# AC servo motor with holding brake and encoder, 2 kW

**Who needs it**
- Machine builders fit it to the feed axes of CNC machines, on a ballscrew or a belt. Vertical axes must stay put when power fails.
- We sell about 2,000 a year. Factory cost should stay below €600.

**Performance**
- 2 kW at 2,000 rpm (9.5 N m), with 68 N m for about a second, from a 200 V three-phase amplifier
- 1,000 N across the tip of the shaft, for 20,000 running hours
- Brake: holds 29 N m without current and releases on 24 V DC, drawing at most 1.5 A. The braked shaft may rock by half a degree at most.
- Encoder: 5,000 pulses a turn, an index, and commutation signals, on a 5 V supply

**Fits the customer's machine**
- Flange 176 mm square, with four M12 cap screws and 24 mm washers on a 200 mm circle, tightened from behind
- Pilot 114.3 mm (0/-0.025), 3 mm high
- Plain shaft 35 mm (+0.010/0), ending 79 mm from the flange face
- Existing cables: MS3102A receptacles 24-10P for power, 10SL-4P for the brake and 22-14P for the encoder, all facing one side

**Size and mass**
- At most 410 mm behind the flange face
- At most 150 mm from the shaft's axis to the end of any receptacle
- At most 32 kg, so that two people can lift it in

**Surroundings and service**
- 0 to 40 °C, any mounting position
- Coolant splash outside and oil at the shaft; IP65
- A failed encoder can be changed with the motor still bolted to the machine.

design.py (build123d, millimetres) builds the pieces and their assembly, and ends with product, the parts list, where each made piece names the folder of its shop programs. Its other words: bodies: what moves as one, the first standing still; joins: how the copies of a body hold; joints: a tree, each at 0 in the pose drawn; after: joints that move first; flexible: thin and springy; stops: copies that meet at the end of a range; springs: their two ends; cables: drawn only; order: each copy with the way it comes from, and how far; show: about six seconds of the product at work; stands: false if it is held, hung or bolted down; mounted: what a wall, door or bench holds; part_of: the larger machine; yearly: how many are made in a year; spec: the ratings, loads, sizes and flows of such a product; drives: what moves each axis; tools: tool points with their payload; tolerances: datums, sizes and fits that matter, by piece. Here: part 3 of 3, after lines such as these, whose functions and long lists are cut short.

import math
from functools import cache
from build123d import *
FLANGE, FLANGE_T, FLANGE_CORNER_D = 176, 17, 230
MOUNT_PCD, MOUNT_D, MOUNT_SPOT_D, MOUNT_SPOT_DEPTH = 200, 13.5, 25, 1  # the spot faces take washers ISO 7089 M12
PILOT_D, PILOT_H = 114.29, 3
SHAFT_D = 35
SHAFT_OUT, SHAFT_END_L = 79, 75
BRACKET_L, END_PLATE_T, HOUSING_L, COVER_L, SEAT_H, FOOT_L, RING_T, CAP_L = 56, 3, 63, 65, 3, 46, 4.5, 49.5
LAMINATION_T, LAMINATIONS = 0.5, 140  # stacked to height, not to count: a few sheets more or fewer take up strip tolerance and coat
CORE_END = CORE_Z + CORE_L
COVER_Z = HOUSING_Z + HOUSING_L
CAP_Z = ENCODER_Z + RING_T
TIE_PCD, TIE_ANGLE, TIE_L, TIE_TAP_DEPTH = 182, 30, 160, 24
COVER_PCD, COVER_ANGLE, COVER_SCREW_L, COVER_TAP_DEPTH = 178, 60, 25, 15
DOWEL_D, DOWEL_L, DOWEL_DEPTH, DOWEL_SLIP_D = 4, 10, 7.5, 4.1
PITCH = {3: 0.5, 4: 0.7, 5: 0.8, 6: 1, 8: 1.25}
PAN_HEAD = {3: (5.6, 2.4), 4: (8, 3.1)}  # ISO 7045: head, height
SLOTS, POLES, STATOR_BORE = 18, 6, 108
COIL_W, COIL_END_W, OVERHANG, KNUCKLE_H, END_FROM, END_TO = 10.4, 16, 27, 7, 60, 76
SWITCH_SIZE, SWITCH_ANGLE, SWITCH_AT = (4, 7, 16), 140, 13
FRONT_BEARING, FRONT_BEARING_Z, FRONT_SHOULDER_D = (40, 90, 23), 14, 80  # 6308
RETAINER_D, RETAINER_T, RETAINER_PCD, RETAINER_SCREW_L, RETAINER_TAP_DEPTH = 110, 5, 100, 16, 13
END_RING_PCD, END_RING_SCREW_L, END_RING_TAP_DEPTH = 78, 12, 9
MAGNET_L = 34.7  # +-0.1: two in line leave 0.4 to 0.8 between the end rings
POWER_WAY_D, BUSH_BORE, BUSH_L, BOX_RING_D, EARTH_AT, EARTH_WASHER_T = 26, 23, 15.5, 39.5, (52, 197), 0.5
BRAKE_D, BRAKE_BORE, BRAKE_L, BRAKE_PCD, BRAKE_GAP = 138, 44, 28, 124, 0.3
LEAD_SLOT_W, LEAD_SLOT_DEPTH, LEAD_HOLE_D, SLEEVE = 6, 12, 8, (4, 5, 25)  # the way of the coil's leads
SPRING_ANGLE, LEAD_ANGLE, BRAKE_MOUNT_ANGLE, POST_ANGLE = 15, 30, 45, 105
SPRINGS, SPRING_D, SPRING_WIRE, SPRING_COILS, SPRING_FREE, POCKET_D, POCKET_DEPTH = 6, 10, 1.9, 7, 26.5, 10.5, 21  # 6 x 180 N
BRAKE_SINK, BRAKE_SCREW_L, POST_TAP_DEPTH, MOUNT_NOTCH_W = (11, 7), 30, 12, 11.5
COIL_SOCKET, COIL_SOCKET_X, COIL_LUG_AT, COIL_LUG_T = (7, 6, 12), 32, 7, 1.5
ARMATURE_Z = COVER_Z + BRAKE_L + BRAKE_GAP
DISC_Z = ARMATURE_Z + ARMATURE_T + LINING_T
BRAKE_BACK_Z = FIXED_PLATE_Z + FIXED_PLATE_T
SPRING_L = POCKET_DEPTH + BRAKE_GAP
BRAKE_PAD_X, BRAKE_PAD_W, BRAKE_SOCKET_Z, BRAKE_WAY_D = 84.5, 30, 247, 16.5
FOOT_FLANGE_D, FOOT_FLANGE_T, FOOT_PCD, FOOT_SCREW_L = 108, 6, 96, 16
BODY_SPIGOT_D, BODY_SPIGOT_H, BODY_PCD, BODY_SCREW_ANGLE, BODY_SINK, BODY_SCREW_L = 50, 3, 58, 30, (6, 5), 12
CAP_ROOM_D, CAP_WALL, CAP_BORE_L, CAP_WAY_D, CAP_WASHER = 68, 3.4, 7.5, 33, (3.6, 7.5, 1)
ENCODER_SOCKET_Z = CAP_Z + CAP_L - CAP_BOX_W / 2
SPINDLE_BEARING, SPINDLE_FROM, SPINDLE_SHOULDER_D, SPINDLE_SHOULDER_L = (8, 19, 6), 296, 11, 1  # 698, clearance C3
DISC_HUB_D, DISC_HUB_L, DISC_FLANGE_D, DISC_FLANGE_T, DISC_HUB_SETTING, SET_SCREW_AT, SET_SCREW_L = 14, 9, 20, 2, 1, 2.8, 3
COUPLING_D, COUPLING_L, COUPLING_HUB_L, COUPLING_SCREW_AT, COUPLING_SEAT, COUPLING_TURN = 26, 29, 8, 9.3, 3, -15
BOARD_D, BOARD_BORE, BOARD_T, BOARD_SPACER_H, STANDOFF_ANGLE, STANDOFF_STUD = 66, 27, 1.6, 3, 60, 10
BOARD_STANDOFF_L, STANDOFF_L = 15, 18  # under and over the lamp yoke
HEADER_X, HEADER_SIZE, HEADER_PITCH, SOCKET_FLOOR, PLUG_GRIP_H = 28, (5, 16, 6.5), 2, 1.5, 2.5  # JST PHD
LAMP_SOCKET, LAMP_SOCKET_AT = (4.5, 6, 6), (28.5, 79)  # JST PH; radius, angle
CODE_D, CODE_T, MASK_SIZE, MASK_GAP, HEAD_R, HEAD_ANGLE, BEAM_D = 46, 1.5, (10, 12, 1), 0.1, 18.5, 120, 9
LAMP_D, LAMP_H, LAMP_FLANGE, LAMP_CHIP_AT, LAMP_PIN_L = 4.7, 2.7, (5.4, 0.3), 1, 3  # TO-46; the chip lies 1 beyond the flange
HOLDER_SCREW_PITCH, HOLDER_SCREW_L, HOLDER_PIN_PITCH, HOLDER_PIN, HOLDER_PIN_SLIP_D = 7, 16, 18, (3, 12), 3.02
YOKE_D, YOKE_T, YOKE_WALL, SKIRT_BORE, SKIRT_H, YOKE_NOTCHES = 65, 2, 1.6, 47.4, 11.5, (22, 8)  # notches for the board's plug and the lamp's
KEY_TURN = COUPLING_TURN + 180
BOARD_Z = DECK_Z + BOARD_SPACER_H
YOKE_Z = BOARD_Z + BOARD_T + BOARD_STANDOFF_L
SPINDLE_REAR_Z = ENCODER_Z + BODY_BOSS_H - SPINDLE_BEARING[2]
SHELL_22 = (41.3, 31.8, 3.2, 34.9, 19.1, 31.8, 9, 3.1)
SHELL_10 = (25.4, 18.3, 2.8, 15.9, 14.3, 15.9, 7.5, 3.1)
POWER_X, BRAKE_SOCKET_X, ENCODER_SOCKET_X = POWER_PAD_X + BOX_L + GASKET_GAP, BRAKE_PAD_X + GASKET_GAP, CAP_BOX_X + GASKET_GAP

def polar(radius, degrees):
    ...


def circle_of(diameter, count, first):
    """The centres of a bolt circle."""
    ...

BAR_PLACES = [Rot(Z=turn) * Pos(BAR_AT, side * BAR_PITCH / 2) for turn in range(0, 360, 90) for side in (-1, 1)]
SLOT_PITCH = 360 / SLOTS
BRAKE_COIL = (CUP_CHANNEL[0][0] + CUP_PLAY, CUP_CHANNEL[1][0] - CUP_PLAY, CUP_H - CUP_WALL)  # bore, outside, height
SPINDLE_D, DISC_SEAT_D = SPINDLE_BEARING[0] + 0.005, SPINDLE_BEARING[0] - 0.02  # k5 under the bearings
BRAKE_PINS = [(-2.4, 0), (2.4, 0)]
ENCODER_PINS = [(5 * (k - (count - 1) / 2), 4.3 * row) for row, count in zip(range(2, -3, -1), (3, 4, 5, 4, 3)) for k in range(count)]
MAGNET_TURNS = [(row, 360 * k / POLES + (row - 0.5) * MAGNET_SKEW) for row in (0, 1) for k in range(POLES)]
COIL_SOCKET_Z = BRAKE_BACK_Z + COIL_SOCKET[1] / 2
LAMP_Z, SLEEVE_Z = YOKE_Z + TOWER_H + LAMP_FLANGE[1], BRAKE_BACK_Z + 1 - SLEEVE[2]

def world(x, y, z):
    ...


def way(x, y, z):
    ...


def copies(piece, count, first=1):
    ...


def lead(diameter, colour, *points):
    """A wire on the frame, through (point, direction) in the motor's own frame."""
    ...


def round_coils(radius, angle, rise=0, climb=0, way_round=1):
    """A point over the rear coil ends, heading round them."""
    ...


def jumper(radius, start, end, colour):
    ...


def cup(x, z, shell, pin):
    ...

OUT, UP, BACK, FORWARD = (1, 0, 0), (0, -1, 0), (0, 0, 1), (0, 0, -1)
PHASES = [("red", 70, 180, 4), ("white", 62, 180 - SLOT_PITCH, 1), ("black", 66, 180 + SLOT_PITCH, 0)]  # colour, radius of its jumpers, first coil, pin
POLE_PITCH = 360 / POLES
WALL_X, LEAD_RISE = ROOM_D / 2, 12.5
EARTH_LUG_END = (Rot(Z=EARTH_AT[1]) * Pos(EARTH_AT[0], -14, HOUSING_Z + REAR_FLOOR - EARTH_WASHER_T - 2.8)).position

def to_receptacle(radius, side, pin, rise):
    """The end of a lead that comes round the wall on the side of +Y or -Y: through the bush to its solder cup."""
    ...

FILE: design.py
# The leads lie half a turn round the wall, clear of the shaft behind the bearing boss: drawn straight, they give 40 mm for soldering.
WINDING_WIRES = [
    *[jumper(radius, first + k * POLE_PITCH, first + (k + 1) * POLE_PITCH, colour) for colour, radius, first, _ in PHASES for k in range(POLES - 1)],
    *[jumper(END_TO - 2, start - POLE_PITCH, start + SLOT_PITCH - POLE_PITCH, "grey") for start in (180 - SLOT_PITCH, 180)],  # star point
    *[lead(3.8, colour, ((*polar(radius, first - 2), CORE_END + OVERHANG), BACK), *[round_coils(radius, angle, LEAD_RISE) for angle in (first + 11, 240, 275, 310)], *to_receptacle(radius, -1, pin, LEAD_RISE))
      for colour, radius, first, pin in PHASES],
    lead(3.5, "green", (tuple(EARTH_LUG_END), (*polar(1, EARTH_AT[1] - 90), 0)), *[round_coils(radius, angle, LEAD_RISE, way_round=-1) for radius, angle in ((58, 150), (66, 110), (66, 65))], *to_receptacle(66, 1, 2, LEAD_RISE)),
    *[lead(1.5, "yellow", ((*polar(END_FROM - 2, SWITCH_ANGLE + side), CORE_END + SWITCH_AT + SWITCH_SIZE[2]), BACK),
           *[round_coils(radius + side, angle, 8, way_round=-1) for radius, angle in ((62, 128), (73, 95), (73, 55))], *to_receptacle(73 + side, 1, pin, 8)) for side, pin in ((1, 6), (-1, 5))],
]


def coil_lead(side):
    """From the coil along its slot, up the sleeve through armature and plate, and over the plate's back to the socket."""
    def on_way(radius, z):
        return tuple((Rot(Z=LEAD_ANGLE) * Pos(radius, 0.8 * side, z)).position)

    outward, low = (*polar(1, LEAD_ANGLE), 0), COVER_Z + BRAKE_L - LEAD_SLOT_DEPTH + 2.5
    return lead(1.4, "blue", (on_way(BRAKE_COIL[1] / 2, low), outward), (on_way(BRAKE_PCD / 2 - 5, low), outward), (on_way(BRAKE_PCD / 2, low + 5), BACK), (on_way(BRAKE_PCD / 2, BRAKE_BACK_Z + 1), BACK),
                (on_way(BRAKE_PCD / 2 - 5, BRAKE_BACK_Z + 6), (*polar(-1, LEAD_ANGLE), 0)), ((COIL_SOCKET_X + 7, COIL_SOCKET[2] + 9 + side, COIL_SOCKET_Z + 1), (-1, -0.4, -0.2)),
                ((COIL_SOCKET_X - 1.5 * side, COIL_SOCKET[2], COIL_SOCKET_Z), UP))


# The receptacle's own two leads end in a plug that a finger reaches through the encoder's seat; they are too short to touch the shaft.
BRAKE_WIRES = [
    *[coil_lead(side) for side in (1, -1)],
    *[lead(1.4, "blue", ((COIL_SOCKET_X - 1.5 * side, -PLUG_GRIP_H, COIL_SOCKET_Z), UP), ((COIL_SOCKET_X + 7, -PLUG_GRIP_H - 7 - 1.5 * side, COIL_SOCKET_Z), OUT),
           ((BRAKE_D / 2 - 5, pin[0], BRAKE_SOCKET_Z), OUT), cup(BRAKE_SOCKET_X, BRAKE_SOCKET_Z, SHELL_10, pin)) for side, pin in zip((1, -1), BRAKE_PINS)],
]
PLUG_PINS = [(HEADER_X + row * HEADER_PITCH / 2, (k - 3) * HEADER_PITCH) for row in (-1, 1) for k in range(7)]
PLUG_CUPS = sorted(ENCODER_PINS[:7]) + sorted(ENCODER_PINS[8:11] + ENCODER_PINS[12:16])
LAMP_LEADS = [polar(HEAD_R + side * 1.25, HEAD_ANGLE) for side in (-1, 1)]
LAMP_PLUG_PINS = [tuple((Rot(Z=LAMP_SOCKET_AT[1]) * Pos(LAMP_SOCKET_AT[0], side * HEADER_PITCH / 2)).position)[:2] for side in (-1, 1)]
LAMP_TOP = LAMP_Z + LAMP_PIN_L


def encoder_loop(row):
    """(x, height over the lamp yoke's roof, heading) for one row of the plug."""
    return [(HEADER_X + row, -1.5, BACK), (HEADER_X - 6, 3.5 + 0.6 * row, (-1, 0, 0)), (8, 3.5 + 0.6 * row, (-1, 0, 0)), (2 + row, 9.5, BACK), (8, 15 - 0.6 * row, OUT), (20, 15 - 0.6 * row, OUT),
            *([(HEADER_X + 3.5, 7, FORWARD)] if row > 0 else [])]


# The fourteen wires are soldered to the receptacle on the bench, and laced into one loop that lets the plug go in with the cap held beside.
# It lies between the cap's end and the lamp yoke's roof, and drops to the plug outside the yoke's skirt.
ENCODER_WIRES = [
    *[lead(0.8, ("red", "black", "blue", "white", "green", "yellow", "orange")[k % 7], ((*pin, BOARD_Z + BOARD_T + HEADER_SIZE[2] + PLUG_GRIP_H), BACK),
           *[((x, pin[1], YOKE_Z + YOKE_T + rise), heading) for x, rise, heading in encoder_loop(pin[0] - HEADER_X)], cup(ENCODER_SOCKET_X, ENCODER_SOCKET_Z, SHELL_22, to))
      for k, (pin, to) in enumerate(zip(PLUG_PINS, PLUG_CUPS))],
    *[lead(0.8, colour, ((*a, LAMP_TOP), BACK), (((a[0] + b[0]) / 2, (a[1] + b[1]) / 2, LAMP_TOP + 3.5), (b[0] - a[0], b[1] - a[1], 0)), ((*b, LAMP_TOP - 4), FORWARD),
           ((*b, BOARD_Z + BOARD_T + LAMP_SOCKET[2] + PLUG_GRIP_H), FORWARD))
      for colour, a, b in zip(("black", "red"), LAMP_LEADS, LAMP_PLUG_PINS)],
]


def put(pieces, heading=None, travel=None, **more):
    return {"put": [pieces] if isinstance(pieces, str) else pieces, **({"from": way(*heading), "travel": travel} if heading else {}), **more}


def made(folder, material, finish):
    return {"folder": folder, "material": material, "finish": finish}


def thread(male, size, start, end):
    return {"male": male, "d": size, "pitch": PITCH[size], "from": start, "to": end}


def hexagon_standoff(length):
    return {"bought": f"hexagon standoff M3 x {length}, male and female", "material": "brass C360", "finish": "brass",
            "threads": [thread(True, 3, [0, 0, 0], [0, 0, -STANDOFF_STUD]), thread(False, 3, [0, 0, length], [0, 0, length - STANDOFF_STUD])]}


GREY, BLACK, OLIVE, COPPER = "#666d70 paint", "#38383c paint", "#30322e paint", "#b5652d paint"
LAMINATION_COPIES, BAR_COPIES = copies("Stator lamination", LAMINATIONS), copies("Stack bar", len(BAR_PLACES))
END_PLATES, KEY_SIDE = ["End plate-1", "Rear end plate-1"], (*polar(1, KEY_TURN), 0)

product = {
    "name": "AC servo motor, 2 kW, with holding brake and encoder",
    "yearly": 2000,
    "part_of": "feed axis of a CNC machine",
    "stands": False,
    "mounted": ["Front bracket-1"],
    "pieces": {
        "Front bracket": made("front_bracket", "aluminium A356", GREY),
        "Rear housing": made("rear_housing", "aluminium A356", GREY),
        "Brake cover": made("brake_cover", "aluminium A356", GREY),
        "Connector box": made("connector_box", "aluminium 6063-T6", GREY),
        "Nameplate": made("nameplate", "aluminium 5052-H32", "#2b2429 paint"),
        "Bearing retainer": made("bearing_retainer", "mild steel S235", "zinc steel"),
        "Stator lamination": made("stator_lamination", "electrical steel M400-50A", "steel"),
        "End plate": made("end_plate", "mild steel S235", GREY),
        "Rear end plate": made("rear_end_plate", "mild steel S235", GREY),
        "Stack bar": made("stack_bar", "mild steel S235", GREY),
        "Slot liner": made("slot_liner", "PET", "#ece6d2 plastic"),  # polyester film faced with aramid paper, class F
        "Slot wedge": made("slot_wedge", "PET", "#ece6d2 plastic"),  # the same laminate
        "Shaft": made("shaft", "steel C45", "steel"),
        "Rotor core": made("rotor_core", "steel C45", "steel"),
        "End ring": made("end_ring", "aluminium 6061-T6", "aluminium"),
        "Brake body": made("brake_body", "mild steel S235", "zinc steel"),
        "Brake armature": made("brake_armature", "mild steel S235", "blackened steel"),
        "Brake plate": made("brake_plate", "mild steel S235", "blackened steel"),
        "Brake post": made("brake_post", "free-cutting steel 11SMnPb30", "zinc steel"),
        "Brake disc": made("brake_disc", "steel C45", "blackened steel"),
        "Brake lining": made("brake_lining", "bakelite", "#5a4632 plastic"),  # phenolic friction compound with fibre and brass, friction 0.35 to 0.45
        "Coil cup": made("coil_cup", "PA6-GF30", "black plastic"),
        "Brake hub": made("brake_hub", "steel C45", "blackened steel"),
        "Brake spring": made("brake_spring", "spring steel", "blackened steel"),
        "Encoder foot": made("encoder_foot", "aluminium A356", BLACK),
        "Encoder body": made("encoder_body", "aluminium 6061-T6", BLACK),
        "Encoder cap": made("encoder_cap", "aluminium A356", BLACK),
        "Encoder spindle": made("encoder_spindle", "stainless steel 303", "stainless steel"),
        "Disc hub": made("disc_hub", "stainless steel 303", "stainless steel"),
        "Bearing spacer": made("bearing_spacer", "stainless steel 303", "stainless steel"),
        "Preload spring": made("preload_spring", "spring steel", "blackened steel"),
        "Mask holder": made("mask_holder", "aluminium 6063-T6", "black anodised aluminium"),
        "Lamp yoke": made("lamp_yoke", "PBT-GF30", "black plastic"),
        "Encoder board": made("encoder_board", "FR4", "green plastic"),
        "Stator coil": {"bought": "enamelled copper winding wire, class F, 2 x 1.25 mm, 13 turns", "material": "copper", "finish": COPPER, "grams": 95},
        "Brake coil": {"bought": "enamelled copper winding wire 0.5 mm, 780 turns: coil 24 V 30 W", "material": "copper", "finish": COPPER, "grams": 390},
        "Coil potting": {"bought": "epoxy potting resin, class F", "material": "resin", "finish": "black plastic", "grams": 16},
        "Coil lacing": {"bought": "polyester-glass insulating tape 25 mm, class F", "material": "fabric", "finish": "#e4dcc0 plastic", "grams": 8},
        "Phase separator": {"bought": "glass cloth tape 10 mm", "material": "fabric", "finish": "#e4dcc0 plastic", "grams": 3},
        "Stack sealing": {"bought": "epoxy sealing resin, oil resistant", "material": "resin", "finish": GREY, "grams": 13},
        "Magnet band": {"bought": "glass-fibre banding tape", "material": "fabric", "finish": "#d9cfa4 plastic", "grams": 32},
        "Rotor magnet": {"bought": f"samarium-cobalt arc magnet R48 x 4.5 x {MAGNET_L}, 50 degrees", "finish": "nickel", "grams": 53},
        "Thermal switch": {"bought": "thermal switch 150 C, normally closed, 250 V 2.5 A", "finish": "white plastic", "grams": 2},
        "Front bearing outer ring": {"bought": "ball bearing 6308-2RS, 40 x 90 x 23", "finish": "steel", "grams": 470},
        "Front bearing inner ring": {"bought": "ball bearing 6308-2RS, 40 x 90 x 23", "finish": "steel", "grams": 165},
        "Rear bearing outer ring": {"bought": "ball bearing 6206-2RS, 30 x 62 x 16", "finish": "steel", "grams": 145},
        "Rear bearing inner ring": {"bought": "ball bearing 6206-2RS, 30 x 62 x 16", "finish": "steel", "grams": 55},
        "Spindle bearing outer ring": {"bought": "BEARING 698"},
        "Spindle bearing inner ring": {"bought": "BEARING 698"},
        "Shaft seal": {"bought": "rotary shaft lip seal 38 x 58 x 11, NBR", "material": "rubber NBR", "finish": "black rubber", "grams": 24},
        "Wave washer": {"bought": "wave spring washer 61 x 54 x 0.5, free height 4", "material": "spring steel", "finish": "blackened steel", "flexible": True},
        "Bearing circlip": {"bought": "circlip DIN 471 40 x 1.75", "material": "spring steel", "finish": "blackened steel", "flexible": True},
        "Hub circlip": {"bought": "circlip DIN 471 25 x 1.2", "material": "spring steel", "finish": "blackened steel", "flexible": True},
        "Spindle circlip": {"bought": "circlip DIN 471 8 x 0.8", "material": "spring steel", "finish": "blackened steel", "flexible": True},
        "Hub key": {"bought": "parallel key DIN 6885 A 8 x 7 x 22", "material": "steel C45", "finish": "steel"},
        "Cover O-ring": {"bought": "O-ring 150 x 2, NBR", "material": "rubber NBR", "finish": "black rubber"},

        "Bearing O-ring": {"bought": "O-ring 62 x 1.5, NBR", "material": "rubber NBR", "finish": "black rubber"},
        "Foot O-ring": {"bought": "O-ring 73 x 1.5, NBR", "material": "rubber NBR", "finish": "black rubber"},
        "Cap O-ring": {"bought": "O-ring 67 x 1.5, NBR", "material": "rubber NBR", "finish": "black rubber"},
        "Body O-ring": {"bought": "O-ring 67 x 1.5, NBR", "material": "rubber NBR", "finish": "black rubber"},
        "Box O-ring": {"bought": "O-ring 38 x 1.5, NBR", "material": "rubber NBR", "finish": "black rubber"},
        "Cap washer": {"bought": "bonded sealing washer M3, 3.6 x 7.5 x 1", "material": "mild steel S235", "finish": "blackened steel"},  # its rubber lip is not drawn
        "Earth washer": {"bought": "serrated lock washer DIN 6798 A 4.3", "material": "spring steel", "finish": "zinc steel"},  # drawn flat
        "Earth pin": {"bought": "slotted spring pin ISO 8752 4 x 10", "material": "spring steel", "finish": "zinc steel"},
        "Lead bush": {"bought": "insulating bush for a 26 mm hole, bore 23", "material": "PA6", "finish": "black plastic"},
        "Brake sleeve": {"bought": "silicone glass sleeving, bore 4", "material": "fabric", "finish": "#e4dcc0 plastic", "grams": 0.2},
        "Power receptacle": {"bought": "receptacle MS3102A24-10P, 7 pins, 500 V 46 A", "finish": OLIVE, "grams": 75},
        "Brake receptacle": {"bought": "receptacle MS3102A10SL-4P, 2 pins, 13 A", "finish": OLIVE, "grams": 12},
        "Encoder receptacle": {"bought": "receptacle MS3102A22-14P, 19 pins, 13 A", "finish": OLIVE, "grams": 50},
        "Power gasket": {"bought": "flange gasket for MS shell 24, NBR", "material": "rubber NBR", "finish": "black rubber"},
        "Brake gasket": {"bought": "flange gasket for MS shell 10, NBR", "material": "rubber NBR", "finish": "black rubber"},
        "Encoder gasket": {"bought": "flange gasket for MS shell 22, NBR", "material": "rubber NBR", "finish": "black rubber"},
        "Access plug": {"bought": "domed blanking plug for a 14 mm hole, NBR", "material": "rubber NBR", "finish": "#303034 plastic"},
        "Foot label": {"bought": "self-adhesive foil label 30 x 11", "material": "PET", "finish": "#dcdad2 plastic", "flexible": True},
        "Cap label": {"bought": "self-adhesive foil label 48 x 22", "material": "PET", "finish": "#3f6f8c plastic", "flexible": True},
        "Coupling": {"bought": f"bellows coupling with clamp hubs, {COUPLING_D} x {COUPLING_L}, D-shaped bores 12 and 8, for 0.25 of offset", "material": "stainless steel 304", "finish": "stainless steel", "grams": 38,
                     "threads": [thread(False, 3, [COUPLING_SCREW_AT, 0.5, z], [COUPLING_SCREW_AT, 8, z]) for z in (COUPLING_HUB_L / 2, COUPLING_L - COUPLING_HUB_L / 2)]},
        "Code disc": {"bought": "chrome-on-glass code disc 46 mm, six rings: 5000 lines, index, three commutation tracks, clear", "material": "glass", "finish": "clear", "grams": 6},
        "Mask": {"bought": "chrome-on-glass reticle 10 x 12, nine windows", "material": "glass", "finish": "clear", "grams": 0.3},
        "Lamp": {"bought": "infrared LED 850 nm, TO-46 with flat window, 15 mW at 40 mA, to 125 C", "finish": "nickel", "grams": 0.3},  # shines through lens, disc and mask onto the board, and nowhere else
        "Lens": {"bought": "aspheric condenser lens 10 mm, focal length 12", "material": "glass", "finish": "clear", "grams": 0.5},
        "Lamp socket": {"bought": "socket JST B2B-PH-K, 2 pins, 2 A", "material": "PA6", "finish": "white plastic", "grams": 0.2},
        "Lamp plug": {"bought": "plug JST PHR-2, 2 pins, 2 A", "material": "PA6", "finish": "white plastic", "grams": 0.1},
        "Brake socket": {"bought": "keyed wire-to-wire socket with fixing lug, 2 pins, 5 A, to 125 C", "material": "PA6", "finish": "white plastic", "grams": 1},
        "Brake plug": {"bought": "keyed wire-to-wire plug, 2 pins, 5 A, to 125 C", "material": "PA6", "finish": "white plastic", "grams": 0.5},
        "Board socket": {"bought": "socket JST B14B-PHDSS, 14 pins, 3 A", "material": "PA6", "finish": "white plastic", "grams": 1},
        "Board plug": {"bought": "plug JST PHDR-14VS, 14 pins, 3 A", "material": "PA6", "finish": "white plastic", "grams": 1},
        "Board spacer": {"bought": "nylon spacer 3.2 x 6 x 3", "material": "PA6", "finish": "white plastic"},
        "Board standoff": hexagon_standoff(BOARD_STANDOFF_L),
        "Standoff": hexagon_standoff(STANDOFF_L),
        "Earth lug": {"bought": "ring terminal M4 for 3.5 mm2, earth", "material": "copper", "finish": "tin"},
        # Every screw but the earth screw goes in with medium thread-locker.
        "Dowel": {"bought": f"ISO2338 {DOWEL_D}x{DOWEL_L}"},
        "Tie bolt": {"bought": f"ISO4762 M8x{TIE_L}", "material": "alloy steel 42CrMo4", "finish": "#7d7a70 paint"},
        "Retainer screw": {"bought": f"ISO4762 M5x{RETAINER_SCREW_L}"},
        "End ring screw": {"bought": f"ISO4762 M4x{END_RING_SCREW_L}"},
        "Hub set screw": {"bought": f"ISO4026 M3x{SET_SCREW_L}"},
        "Brake screw": {"bought": f"ISO4762 M6x{BRAKE_SCREW_L}"},
        "Cover screw": {"bought": f"ISO4762 M6x{COVER_SCREW_L}", "material": "alloy steel 42CrMo4", "finish": "#585a58 paint"},
        "Foot screw": {"bought": f"ISO4762 M5x{FOOT_SCREW_L}"},
        "Body screw": {"bought": f"ISO4762 M3x{BODY_SCREW_L}"},
        "Foot washer": {"bought": "ISO7089 M5"},
        "Holder dowel": {"bought": f"ISO2338 {HOLDER_PIN[0]}x{HOLDER_PIN[1]}"},
        "Holder screw": {"bought": f"ISO4762 M3x{HOLDER_SCREW_L}"},
        "Socket screw": {"bought": "ISO7045 M3x6"},
        "Coupling screw": {"bought": "ISO4762 M3x10"},
        "Box screw": {"bought": "ISO7045 M3x30", "finish": "blackened steel"},
        "Receptacle screw": {"bought": "ISO7045 M3x10", "finish": "blackened steel"},
        "Cap screw": {"bought": "ISO7045 M3x10", "finish": "blackened steel"},
        "Earth screw": {"bought": "ISO7045 M4x10"},
    },
    "bodies": {
        "frame": ["Front bracket-1"],
        "rotor": ["Shaft-1", "Front bearing inner ring-1", "Bearing circlip-1", "Rotor core-1", *copies("Rotor magnet", 2 * POLES), "Magnet band-1", *copies("End ring", 2), "Rear bearing inner ring-1",
                  "Hub key-1", "Brake hub-1", "Hub circlip-1", "Coupling-1", *copies("Coupling screw", 2), "Encoder spindle-1", *copies("Spindle bearing inner ring", 2), "Spindle circlip-1",
                  "Bearing spacer-1", "Disc hub-1", "Hub set screw-1", "Code disc-1", *copies("End ring screw", 6)],
        "armature": ["Brake armature-1"],
        "disc": ["Brake disc-1", *copies("Brake lining", 2)],
    },
    "joins": [
        ["Shaft seal-1", "Front bracket-1", "press"], ["Dowel-1", "Rear housing-1", "press"], *[[pin, "Encoder body-1", "press"] for pin in copies("Holder dowel", 2)],
        *[[pin, piece, "press"] for pin, *pair in zip(copies("Earth pin", 2), ("Front bracket-1", "Rear housing-1"), END_PLATES) for piece in pair],
        *[[bar, plate, "weld"] for bar in BAR_COPIES for plate in END_PLATES],  # one TIG seam along each bar takes in every lamination as well
        *[[liner, LAMINATION_COPIES[0], "glue"] for liner in copies("Slot liner", SLOTS)],  # the impregnating varnish bonds all of the winding to the whole stack
        *[[f"Stator coil-{k + 1}", f"Slot liner-{(k - 2) % SLOTS + 1}", "glue"] for k in range(SLOTS)],
        *[[f"Slot wedge-{(k + 1) % SLOTS + 1}", f"Stator coil-{k + 1}", "glue"] for k in range(SLOTS)],
        *[[band, "Stator coil-1", "tie"] for band in copies("Coil lacing", 2) + copies("Phase separator", 2)], ["Stack sealing-1", LAMINATION_COPIES[0], "glue"], ["Thermal switch-1", f"Stator coil-{round(SWITCH_ANGLE / SLOT_PITCH) + 1}", "glue"],
        ["Front bearing inner ring-1", "Shaft-1", "press"], ["Rear bearing inner ring-1", "Shaft-1", "press"],
        ["Rotor core-1", "Shaft-1", "press"],  # shrunk on at 250 C
        *[[magnet, "Rotor core-1", "glue"] for magnet in copies("Rotor magnet", 2 * POLES)], ["Magnet band-1", "Rotor magnet-1", "tie"],
        ["Bearing circlip-1", "Shaft-1", "snap"], ["Hub circlip-1", "Shaft-1", "snap"], ["Spindle circlip-1", "Encoder spindle-1", "snap"],
        ["Coil cup-1", "Brake body-1", "glue"], ["Brake coil-1", "Coil cup-1", "glue"], ["Coil potting-1", "Brake body-1", "glue"], *[[lining, "Brake disc-1", "glue"] for lining in copies("Brake lining", 2)],
        ["Brake sleeve-1", "Coil potting-1", "glue"], ["Lead bush-1", "Rear housing-1", "glue"],
        ["Coupling-1", "Shaft-1", "clamp"], ["Coupling-1", "Encoder spindle-1", "clamp"],
        *[[ring, "Encoder spindle-1", "press"] for ring in copies("Spindle bearing inner ring", 2)], *[[ring, "Encoder body-1", "glue"] for ring in copies("Spindle bearing outer ring", 2)],
        ["Code disc-1", "Disc hub-1", "glue"], ["Mask-1", "Mask holder-1", "glue"], ["Lens-1", "Lamp yoke-1", "glue"], ["Lamp-1", "Lamp yoke-1", "glue"],
        ["Board socket-1", "Encoder board-1", "solder"], ["Lamp socket-1", "Encoder board-1", "solder"], ["Access plug-1", "Encoder foot-1", "snap"],
        *[[f"{name} plug-1", f"{name} socket-1", "press"] for name in ("Board", "Lamp", "Brake")],  # keyed plugs with friction locks
        ["Nameplate-1", "Rear housing-1", "glue"], ["Foot label-1", "Encoder foot-1", "glue"], ["Cap label-1", "Encoder cap-1", "glue"],
    ],
    "joints": [
        # The springs apply the brake with 1080 N. The coil pulls the armature off with 450 ampere-turns (570 at a worn gap of 0.4); it has 950 cold, and 620 hot at 21.6 V.
        {"name": "brake", "type": "slide", "on": "frame", "moves": "armature", "at": world(0, 0, ARMATURE_Z), "axis": way(*FORWARD), "range": [0, BRAKE_GAP]},
        {"name": "shaft", "type": "hinge", "on": "frame", "moves": "rotor", "at": world(0, 0, FRONT_BEARING_Z + FRONT_BEARING[2] / 2), "axis": way(*BACK), "after": {"brake": BRAKE_GAP}},
        {"name": "disc float", "type": "slide", "on": "rotor", "moves": "disc", "at": world(0, 0, DISC_Z), "axis": way(*FORWARD), "range": [0, BRAKE_GAP], "after": {"brake": BRAKE_GAP}},
    ],
    "stops": [
        {"joint": "brake", "at": 0, "between": ["Brake armature-1", "Brake lining-1"]}, {"joint": "brake", "at": BRAKE_GAP, "between": ["Brake armature-1", "Brake body-1"]},
        {"joint": "disc float", "at": 0, "between": ["Brake lining-2", "Brake plate-1"]}, {"joint": "disc float", "at": BRAKE_GAP, "between": ["Brake lining-1", "Brake armature-1"]},
    ],
    "springs": [{"copy": f"Brake spring-{k + 1}", "from": ["frame", world(*xy, ARMATURE_Z - SPRING_L)], "to": ["armature", world(*xy, ARMATURE_Z)]} for k, xy in enumerate(circle_of(BRAKE_PCD, SPRINGS, SPRING_ANGLE))],
    "drives": [
        {"joint": "shaft", "by": ["Stator coil-1", "Rotor magnet-1"], "rated": 9.5, "peak": 68, "speed": 12000, "brake": True},
    ],
    "tools": [{"on": "Shaft-1", "at": world(0, 0, -SHAFT_OUT), "payload_kg": 100}],
    # Rails, all from the amplifier's cabinet, which has the fuses and the brake's surge absorber, and is left out:
    #   3 x 200 V, 14 A at stall, 70 A for a second: power receptacle, three pins of 46 A -> 3.5 mm2 leads -> six coils a phase in series -> star point
    #   earth: power receptacle -> 3.5 mm2 lead -> lug on the rear housing -> spring pin -> welded stack -> spring pin -> bracket; these, cover and box are also screwed together on bare faces
    #   24 V, 10 mA: power receptacle, two pins -> thermal switch, which trips the amplifier
    #   24 V, 1.25 A: brake receptacle -> 0.5 mm2 leads -> brake plug and socket -> brake coil; the machine's stop button cuts this rail and the amplifier, and the springs apply the brake
    #   5 V, 0.25 A: encoder receptacle -> board plug -> lamp (by its own plug), comparators and line drivers; A, B, Z, U, V, W return as six pairs
    "cables": WINDING_WIRES + BRAKE_WIRES + ENCODER_WIRES,
    "order": [
        {"group": "stator", "steps": [
            # Stacked, pressed and welded on an expanding mandrel in the bore; on the same mandrel both end plates are then faced and bored.
            put("End plate-1"), *[put(lamination, BACK, 5) for lamination in LAMINATION_COPIES], put("Rear end plate-1", BACK, 5),
            *[put(BAR_COPIES[2 * k:2 * k + 2], (*polar(1, 90 * k), 0), 10) for k in range(4)],
            put(copies("Slot liner", SLOTS), BACK, 85), *[put(coil, in_place="wound") for coil in copies("Stator coil", SLOTS)], put(copies("Slot wedge", SLOTS), BACK, 105),
            put(copies("Phase separator", 2), in_place="threaded"), put("Thermal switch-1", BACK, 30), put(copies("Coil lacing", 2), in_place="tied"), put("Stack sealing-1", in_place="poured")]},
        {"group": "rotor", "steps": [
            put("Shaft-1"), put("Rotor core-1", BACK, 240), put("End ring-1", FORWARD, 145), put(copies("End ring screw", 3), FORWARD, 20),
            # The magnets are glued in a cage that the shaft's keyway clocks.
            *[put(f"Rotor magnet-{k + 1}", (*polar(1, turn), 0), 20) for k, (_, turn) in enumerate(MAGNET_TURNS)],
            put("End ring-2", BACK, 165), put(copies("End ring screw", 3, 4), BACK, 20), put("Magnet band-1", in_place="wound"), put(["Rear bearing inner ring-1", "Rear bearing outer ring-1"], BACK, 125)]},
        {"group": "housing", "steps": [
            # Both O-rings are greased.
            put("Rear housing-1"), put("Earth pin-2", FORWARD, 15), put("Dowel-1", BACK, 15), put("Earth washer-1", FORWARD, 60), put("Earth lug-1", FORWARD, 60), put("Earth screw-1", FORWARD, 70),
            put("Lead bush-1", OUT, 20), put("Bearing O-ring-1", FORWARD, 50), put("Cover O-ring-1", BACK, 10)]},
        {"group": "disc", "steps": [put("Brake disc-1"), put("Brake lining-1", FORWARD, 5), put("Brake lining-2", BACK, 5)]},
        {"group": "brake", "steps": [
            # Built, run in and tested on the bench, with the disc centred on a mandrel; the springs keep it there until the hub comes.
            put("Brake body-1"), put("Coil cup-1", BACK, 25), put("Brake coil-1", BACK, 25), put("Brake sleeve-1", BACK, 10), put("Coil potting-1", in_place="poured"),
            put(copies("Brake spring", SPRINGS), BACK, 30), put(copies("Brake post", 3), BACK, 20), put("Brake armature-1", BACK, 30), put("@disc", BACK, 20),
            put("Brake plate-1", BACK, 15), put(copies("Brake screw", 3, 4), BACK, 40), put("Brake socket-1", BACK, 10), put("Socket screw-1", BACK, 15)]},
        {"group": "cover", "steps": [put("Brake cover-1"), put("Brake gasket-1", OUT, 10), put("Brake receptacle-1", OUT, 25), put(copies("Receptacle screw", 4), OUT, 30)]},
        {"group": "spindle", "steps": [
            # Each bearing is pressed on by its inner ring, the second up to the spacer. The spring pushes the outer rings apart, through the balls; so preloaded they are bonded in the body.
            put("Encoder spindle-1"), put(["Spindle bearing outer ring-2", "Spindle bearing inner ring-2"], FORWARD, 35), put("Bearing spacer-1", FORWARD, 30), put("Preload spring-1", FORWARD, 30),
            put(["Spindle bearing outer ring-1", "Spindle bearing inner ring-1"], FORWARD, 20), put("Spindle circlip-1", FORWARD, 15)]},
        # The mask is cemented under a microscope, against a master segment of the disc, on a fixture that has the body's two dowels.
        {"group": "mask", "steps": [put("Mask holder-1"), put("Mask-1", BACK, 10)]},
        # The disc is cemented with the hub screwed to a flatted mandrel: its lines run true within 0.005, and its index lies over the set screw.
        {"group": "code disc", "steps": [put("Disc hub-1"), put("Hub set screw-1", KEY_SIDE, 25), put("Code disc-1", FORWARD, 10)]},
        {"group": "yoke", "steps": [put("Lamp yoke-1"), put("Lens-1", FORWARD, 20), put("Lamp-1", BACK, 10)]},
        {"group": "board", "steps": [put("Encoder board-1"), put(["Board socket-1", "Lamp socket-1"], BACK, 10)]},
        {"group": "cap", "steps": [put("Encoder cap-1"), put("Encoder gasket-1", OUT, 10), put("Encoder receptacle-1", OUT, 25), put(copies("Receptacle screw", 4, 5), OUT, 35)]},
        {"group": "encoder", "steps": [
            put("Encoder body-1"), put(copies("Holder dowel", 2), BACK, 20), put("@spindle", BACK, 35), put("Coupling-1", FORWARD, 15), put("Coupling screw-2", (*polar(1, COUPLING_TURN - 90), 0), 25),
            put("Body O-ring-1", FORWARD, 10), put("Encoder foot-1", FORWARD, 60), put(copies("Body screw", 3), BACK, 25), put("Cap O-ring-1", BACK, 20), put("Foot O-ring-1", FORWARD, 10),
            put(copies("Board spacer", 3), BACK, 20), put("@board", BACK, 20), put(copies("Board standoff", 3), BACK, 20), put("@mask", BACK, 25), put(copies("Holder screw", 2), BACK, 30),
            # The disc is lowered onto a 0.1 foil on the mask, its screw is tightened on the spindle's flat, and the foil is drawn out.
            put("@code disc", BACK, 15), put("@yoke", BACK, 20), put(copies("Standoff", 3), BACK, 20), put(["Lamp plug-1", "Board plug-1"], BACK, 40),
            put("@cap", BACK, 55), put(copies("Cap washer", 3), BACK, 5), put(copies("Cap screw", 3), BACK, 15), put("Foot label-1", UP, 10), put("Cap label-1", (-1, 0, 0), 10)]},
        put("Front bracket-1"), put("Earth pin-1", BACK, 15), put(["Front bearing outer ring-1", "Front bearing inner ring-1"], BACK, 50), put("Bearing retainer-1", BACK, 25),
        put(copies("Retainer screw", 4), BACK, 40), put("@rotor", BACK, 145), put("Bearing circlip-1", FORWARD, 100), put("Shaft seal-1", FORWARD, 95),
        # The stator goes on over guides. Its faces are bare; a bead of anaerobic sealant in the corner of each spigot leaves them metal to metal.
        put("@stator", BACK, 260), put("Wave washer-1", BACK, 110), put("@housing", BACK, 165), put(copies("Tie bolt", 4), BACK, 170),
        put("Box O-ring-1", OUT, 10), put("Connector box-1", OUT, 20), put("Power gasket-1", OUT, 10), put("Power receptacle-1", OUT, 25), put(copies("Box screw", 4), OUT, 55),
        put("Hub key-1", KEY_SIDE, 15), put("@brake", BACK, 100), put(copies("Brake screw", 3), BACK, 65), put("Brake hub-1", BACK, 80), put("Hub circlip-1", BACK, 55),
        put("@cover", BACK, 100), put(copies("Cover screw", 4), BACK, 85), put("Brake plug-1", path=[way(0, -COIL_SOCKET[2], 0), way(-8, 0, 0), way(0, 0, 50)]),
        # Keyway, flats and set screw bring the index within 3 degrees of its pole. With the brake lifted, direct current through two phases then locks the rotor,
        # the encoder is turned in its slots until U just switches, and the foot screws are tightened.
        put("@encoder", BACK, 40), put("Coupling screw-1", (*polar(1, COUPLING_TURN - 90), 0), 50), put(copies("Foot washer", 4), BACK, 120), put(copies("Foot screw", 4), BACK, 120),
        put("Access plug-1", UP, 15), put("Nameplate-1", UP, 10),
    ],
    "show": [
        {"move": {"brake": BRAKE_GAP}, "seconds": 0.4}, {"move": {"disc float": BRAKE_GAP / 2}, "seconds": 0.2},
        {"move": {"shaft": 1080}, "seconds": 2.4}, {"move": {"shaft": 0}, "seconds": 2.4},
        {"move": {"disc float": 0}, "seconds": 0.2}, {"move": {"brake": 0}, "seconds": 0.4},
    ],
    # Shaft end 35 +0.010/0 and pilot 114.3 0/-0.025, as the machine's coupling and register ask; the spindle is 8 k5 under its bearings.
    "tolerances": {
        "Shaft": {"features": [{"at": [SHAFT_D / 2, 0, -SHAFT_OUT / 2], "size": [0, 0.01]}]},
        "Front bracket": {"features": [{"at": [PILOT_D / 2, 0, -PILOT_H / 2], "size": [-0.015, 0.01]}]},
        "Encoder spindle": {"features": [{"at": [-SPINDLE_D / 2, 0, SPINDLE_REAR_Z - SPINDLE_FROM], "size": [-0.004, 0.002]}]},
    },
    "spec": {"grams": 27000, "volts": 200, "watts": 2000, "size": [None, SHAFT_OUT + CAP_Z + CAP_L + CAP_WASHER[2] + PAN_HEAD[3][1], FLANGE], "mates": [["Front bracket-1", f"PCD {MOUNT_PCD}"]],
             "loads": [{"on": "Shaft-1", "newtons": 1000, "way": [0, 0, -1], "at": world(0, 0, -SHAFT_OUT)}, {"joint": "shaft", "newton_metres": 68}]},
}
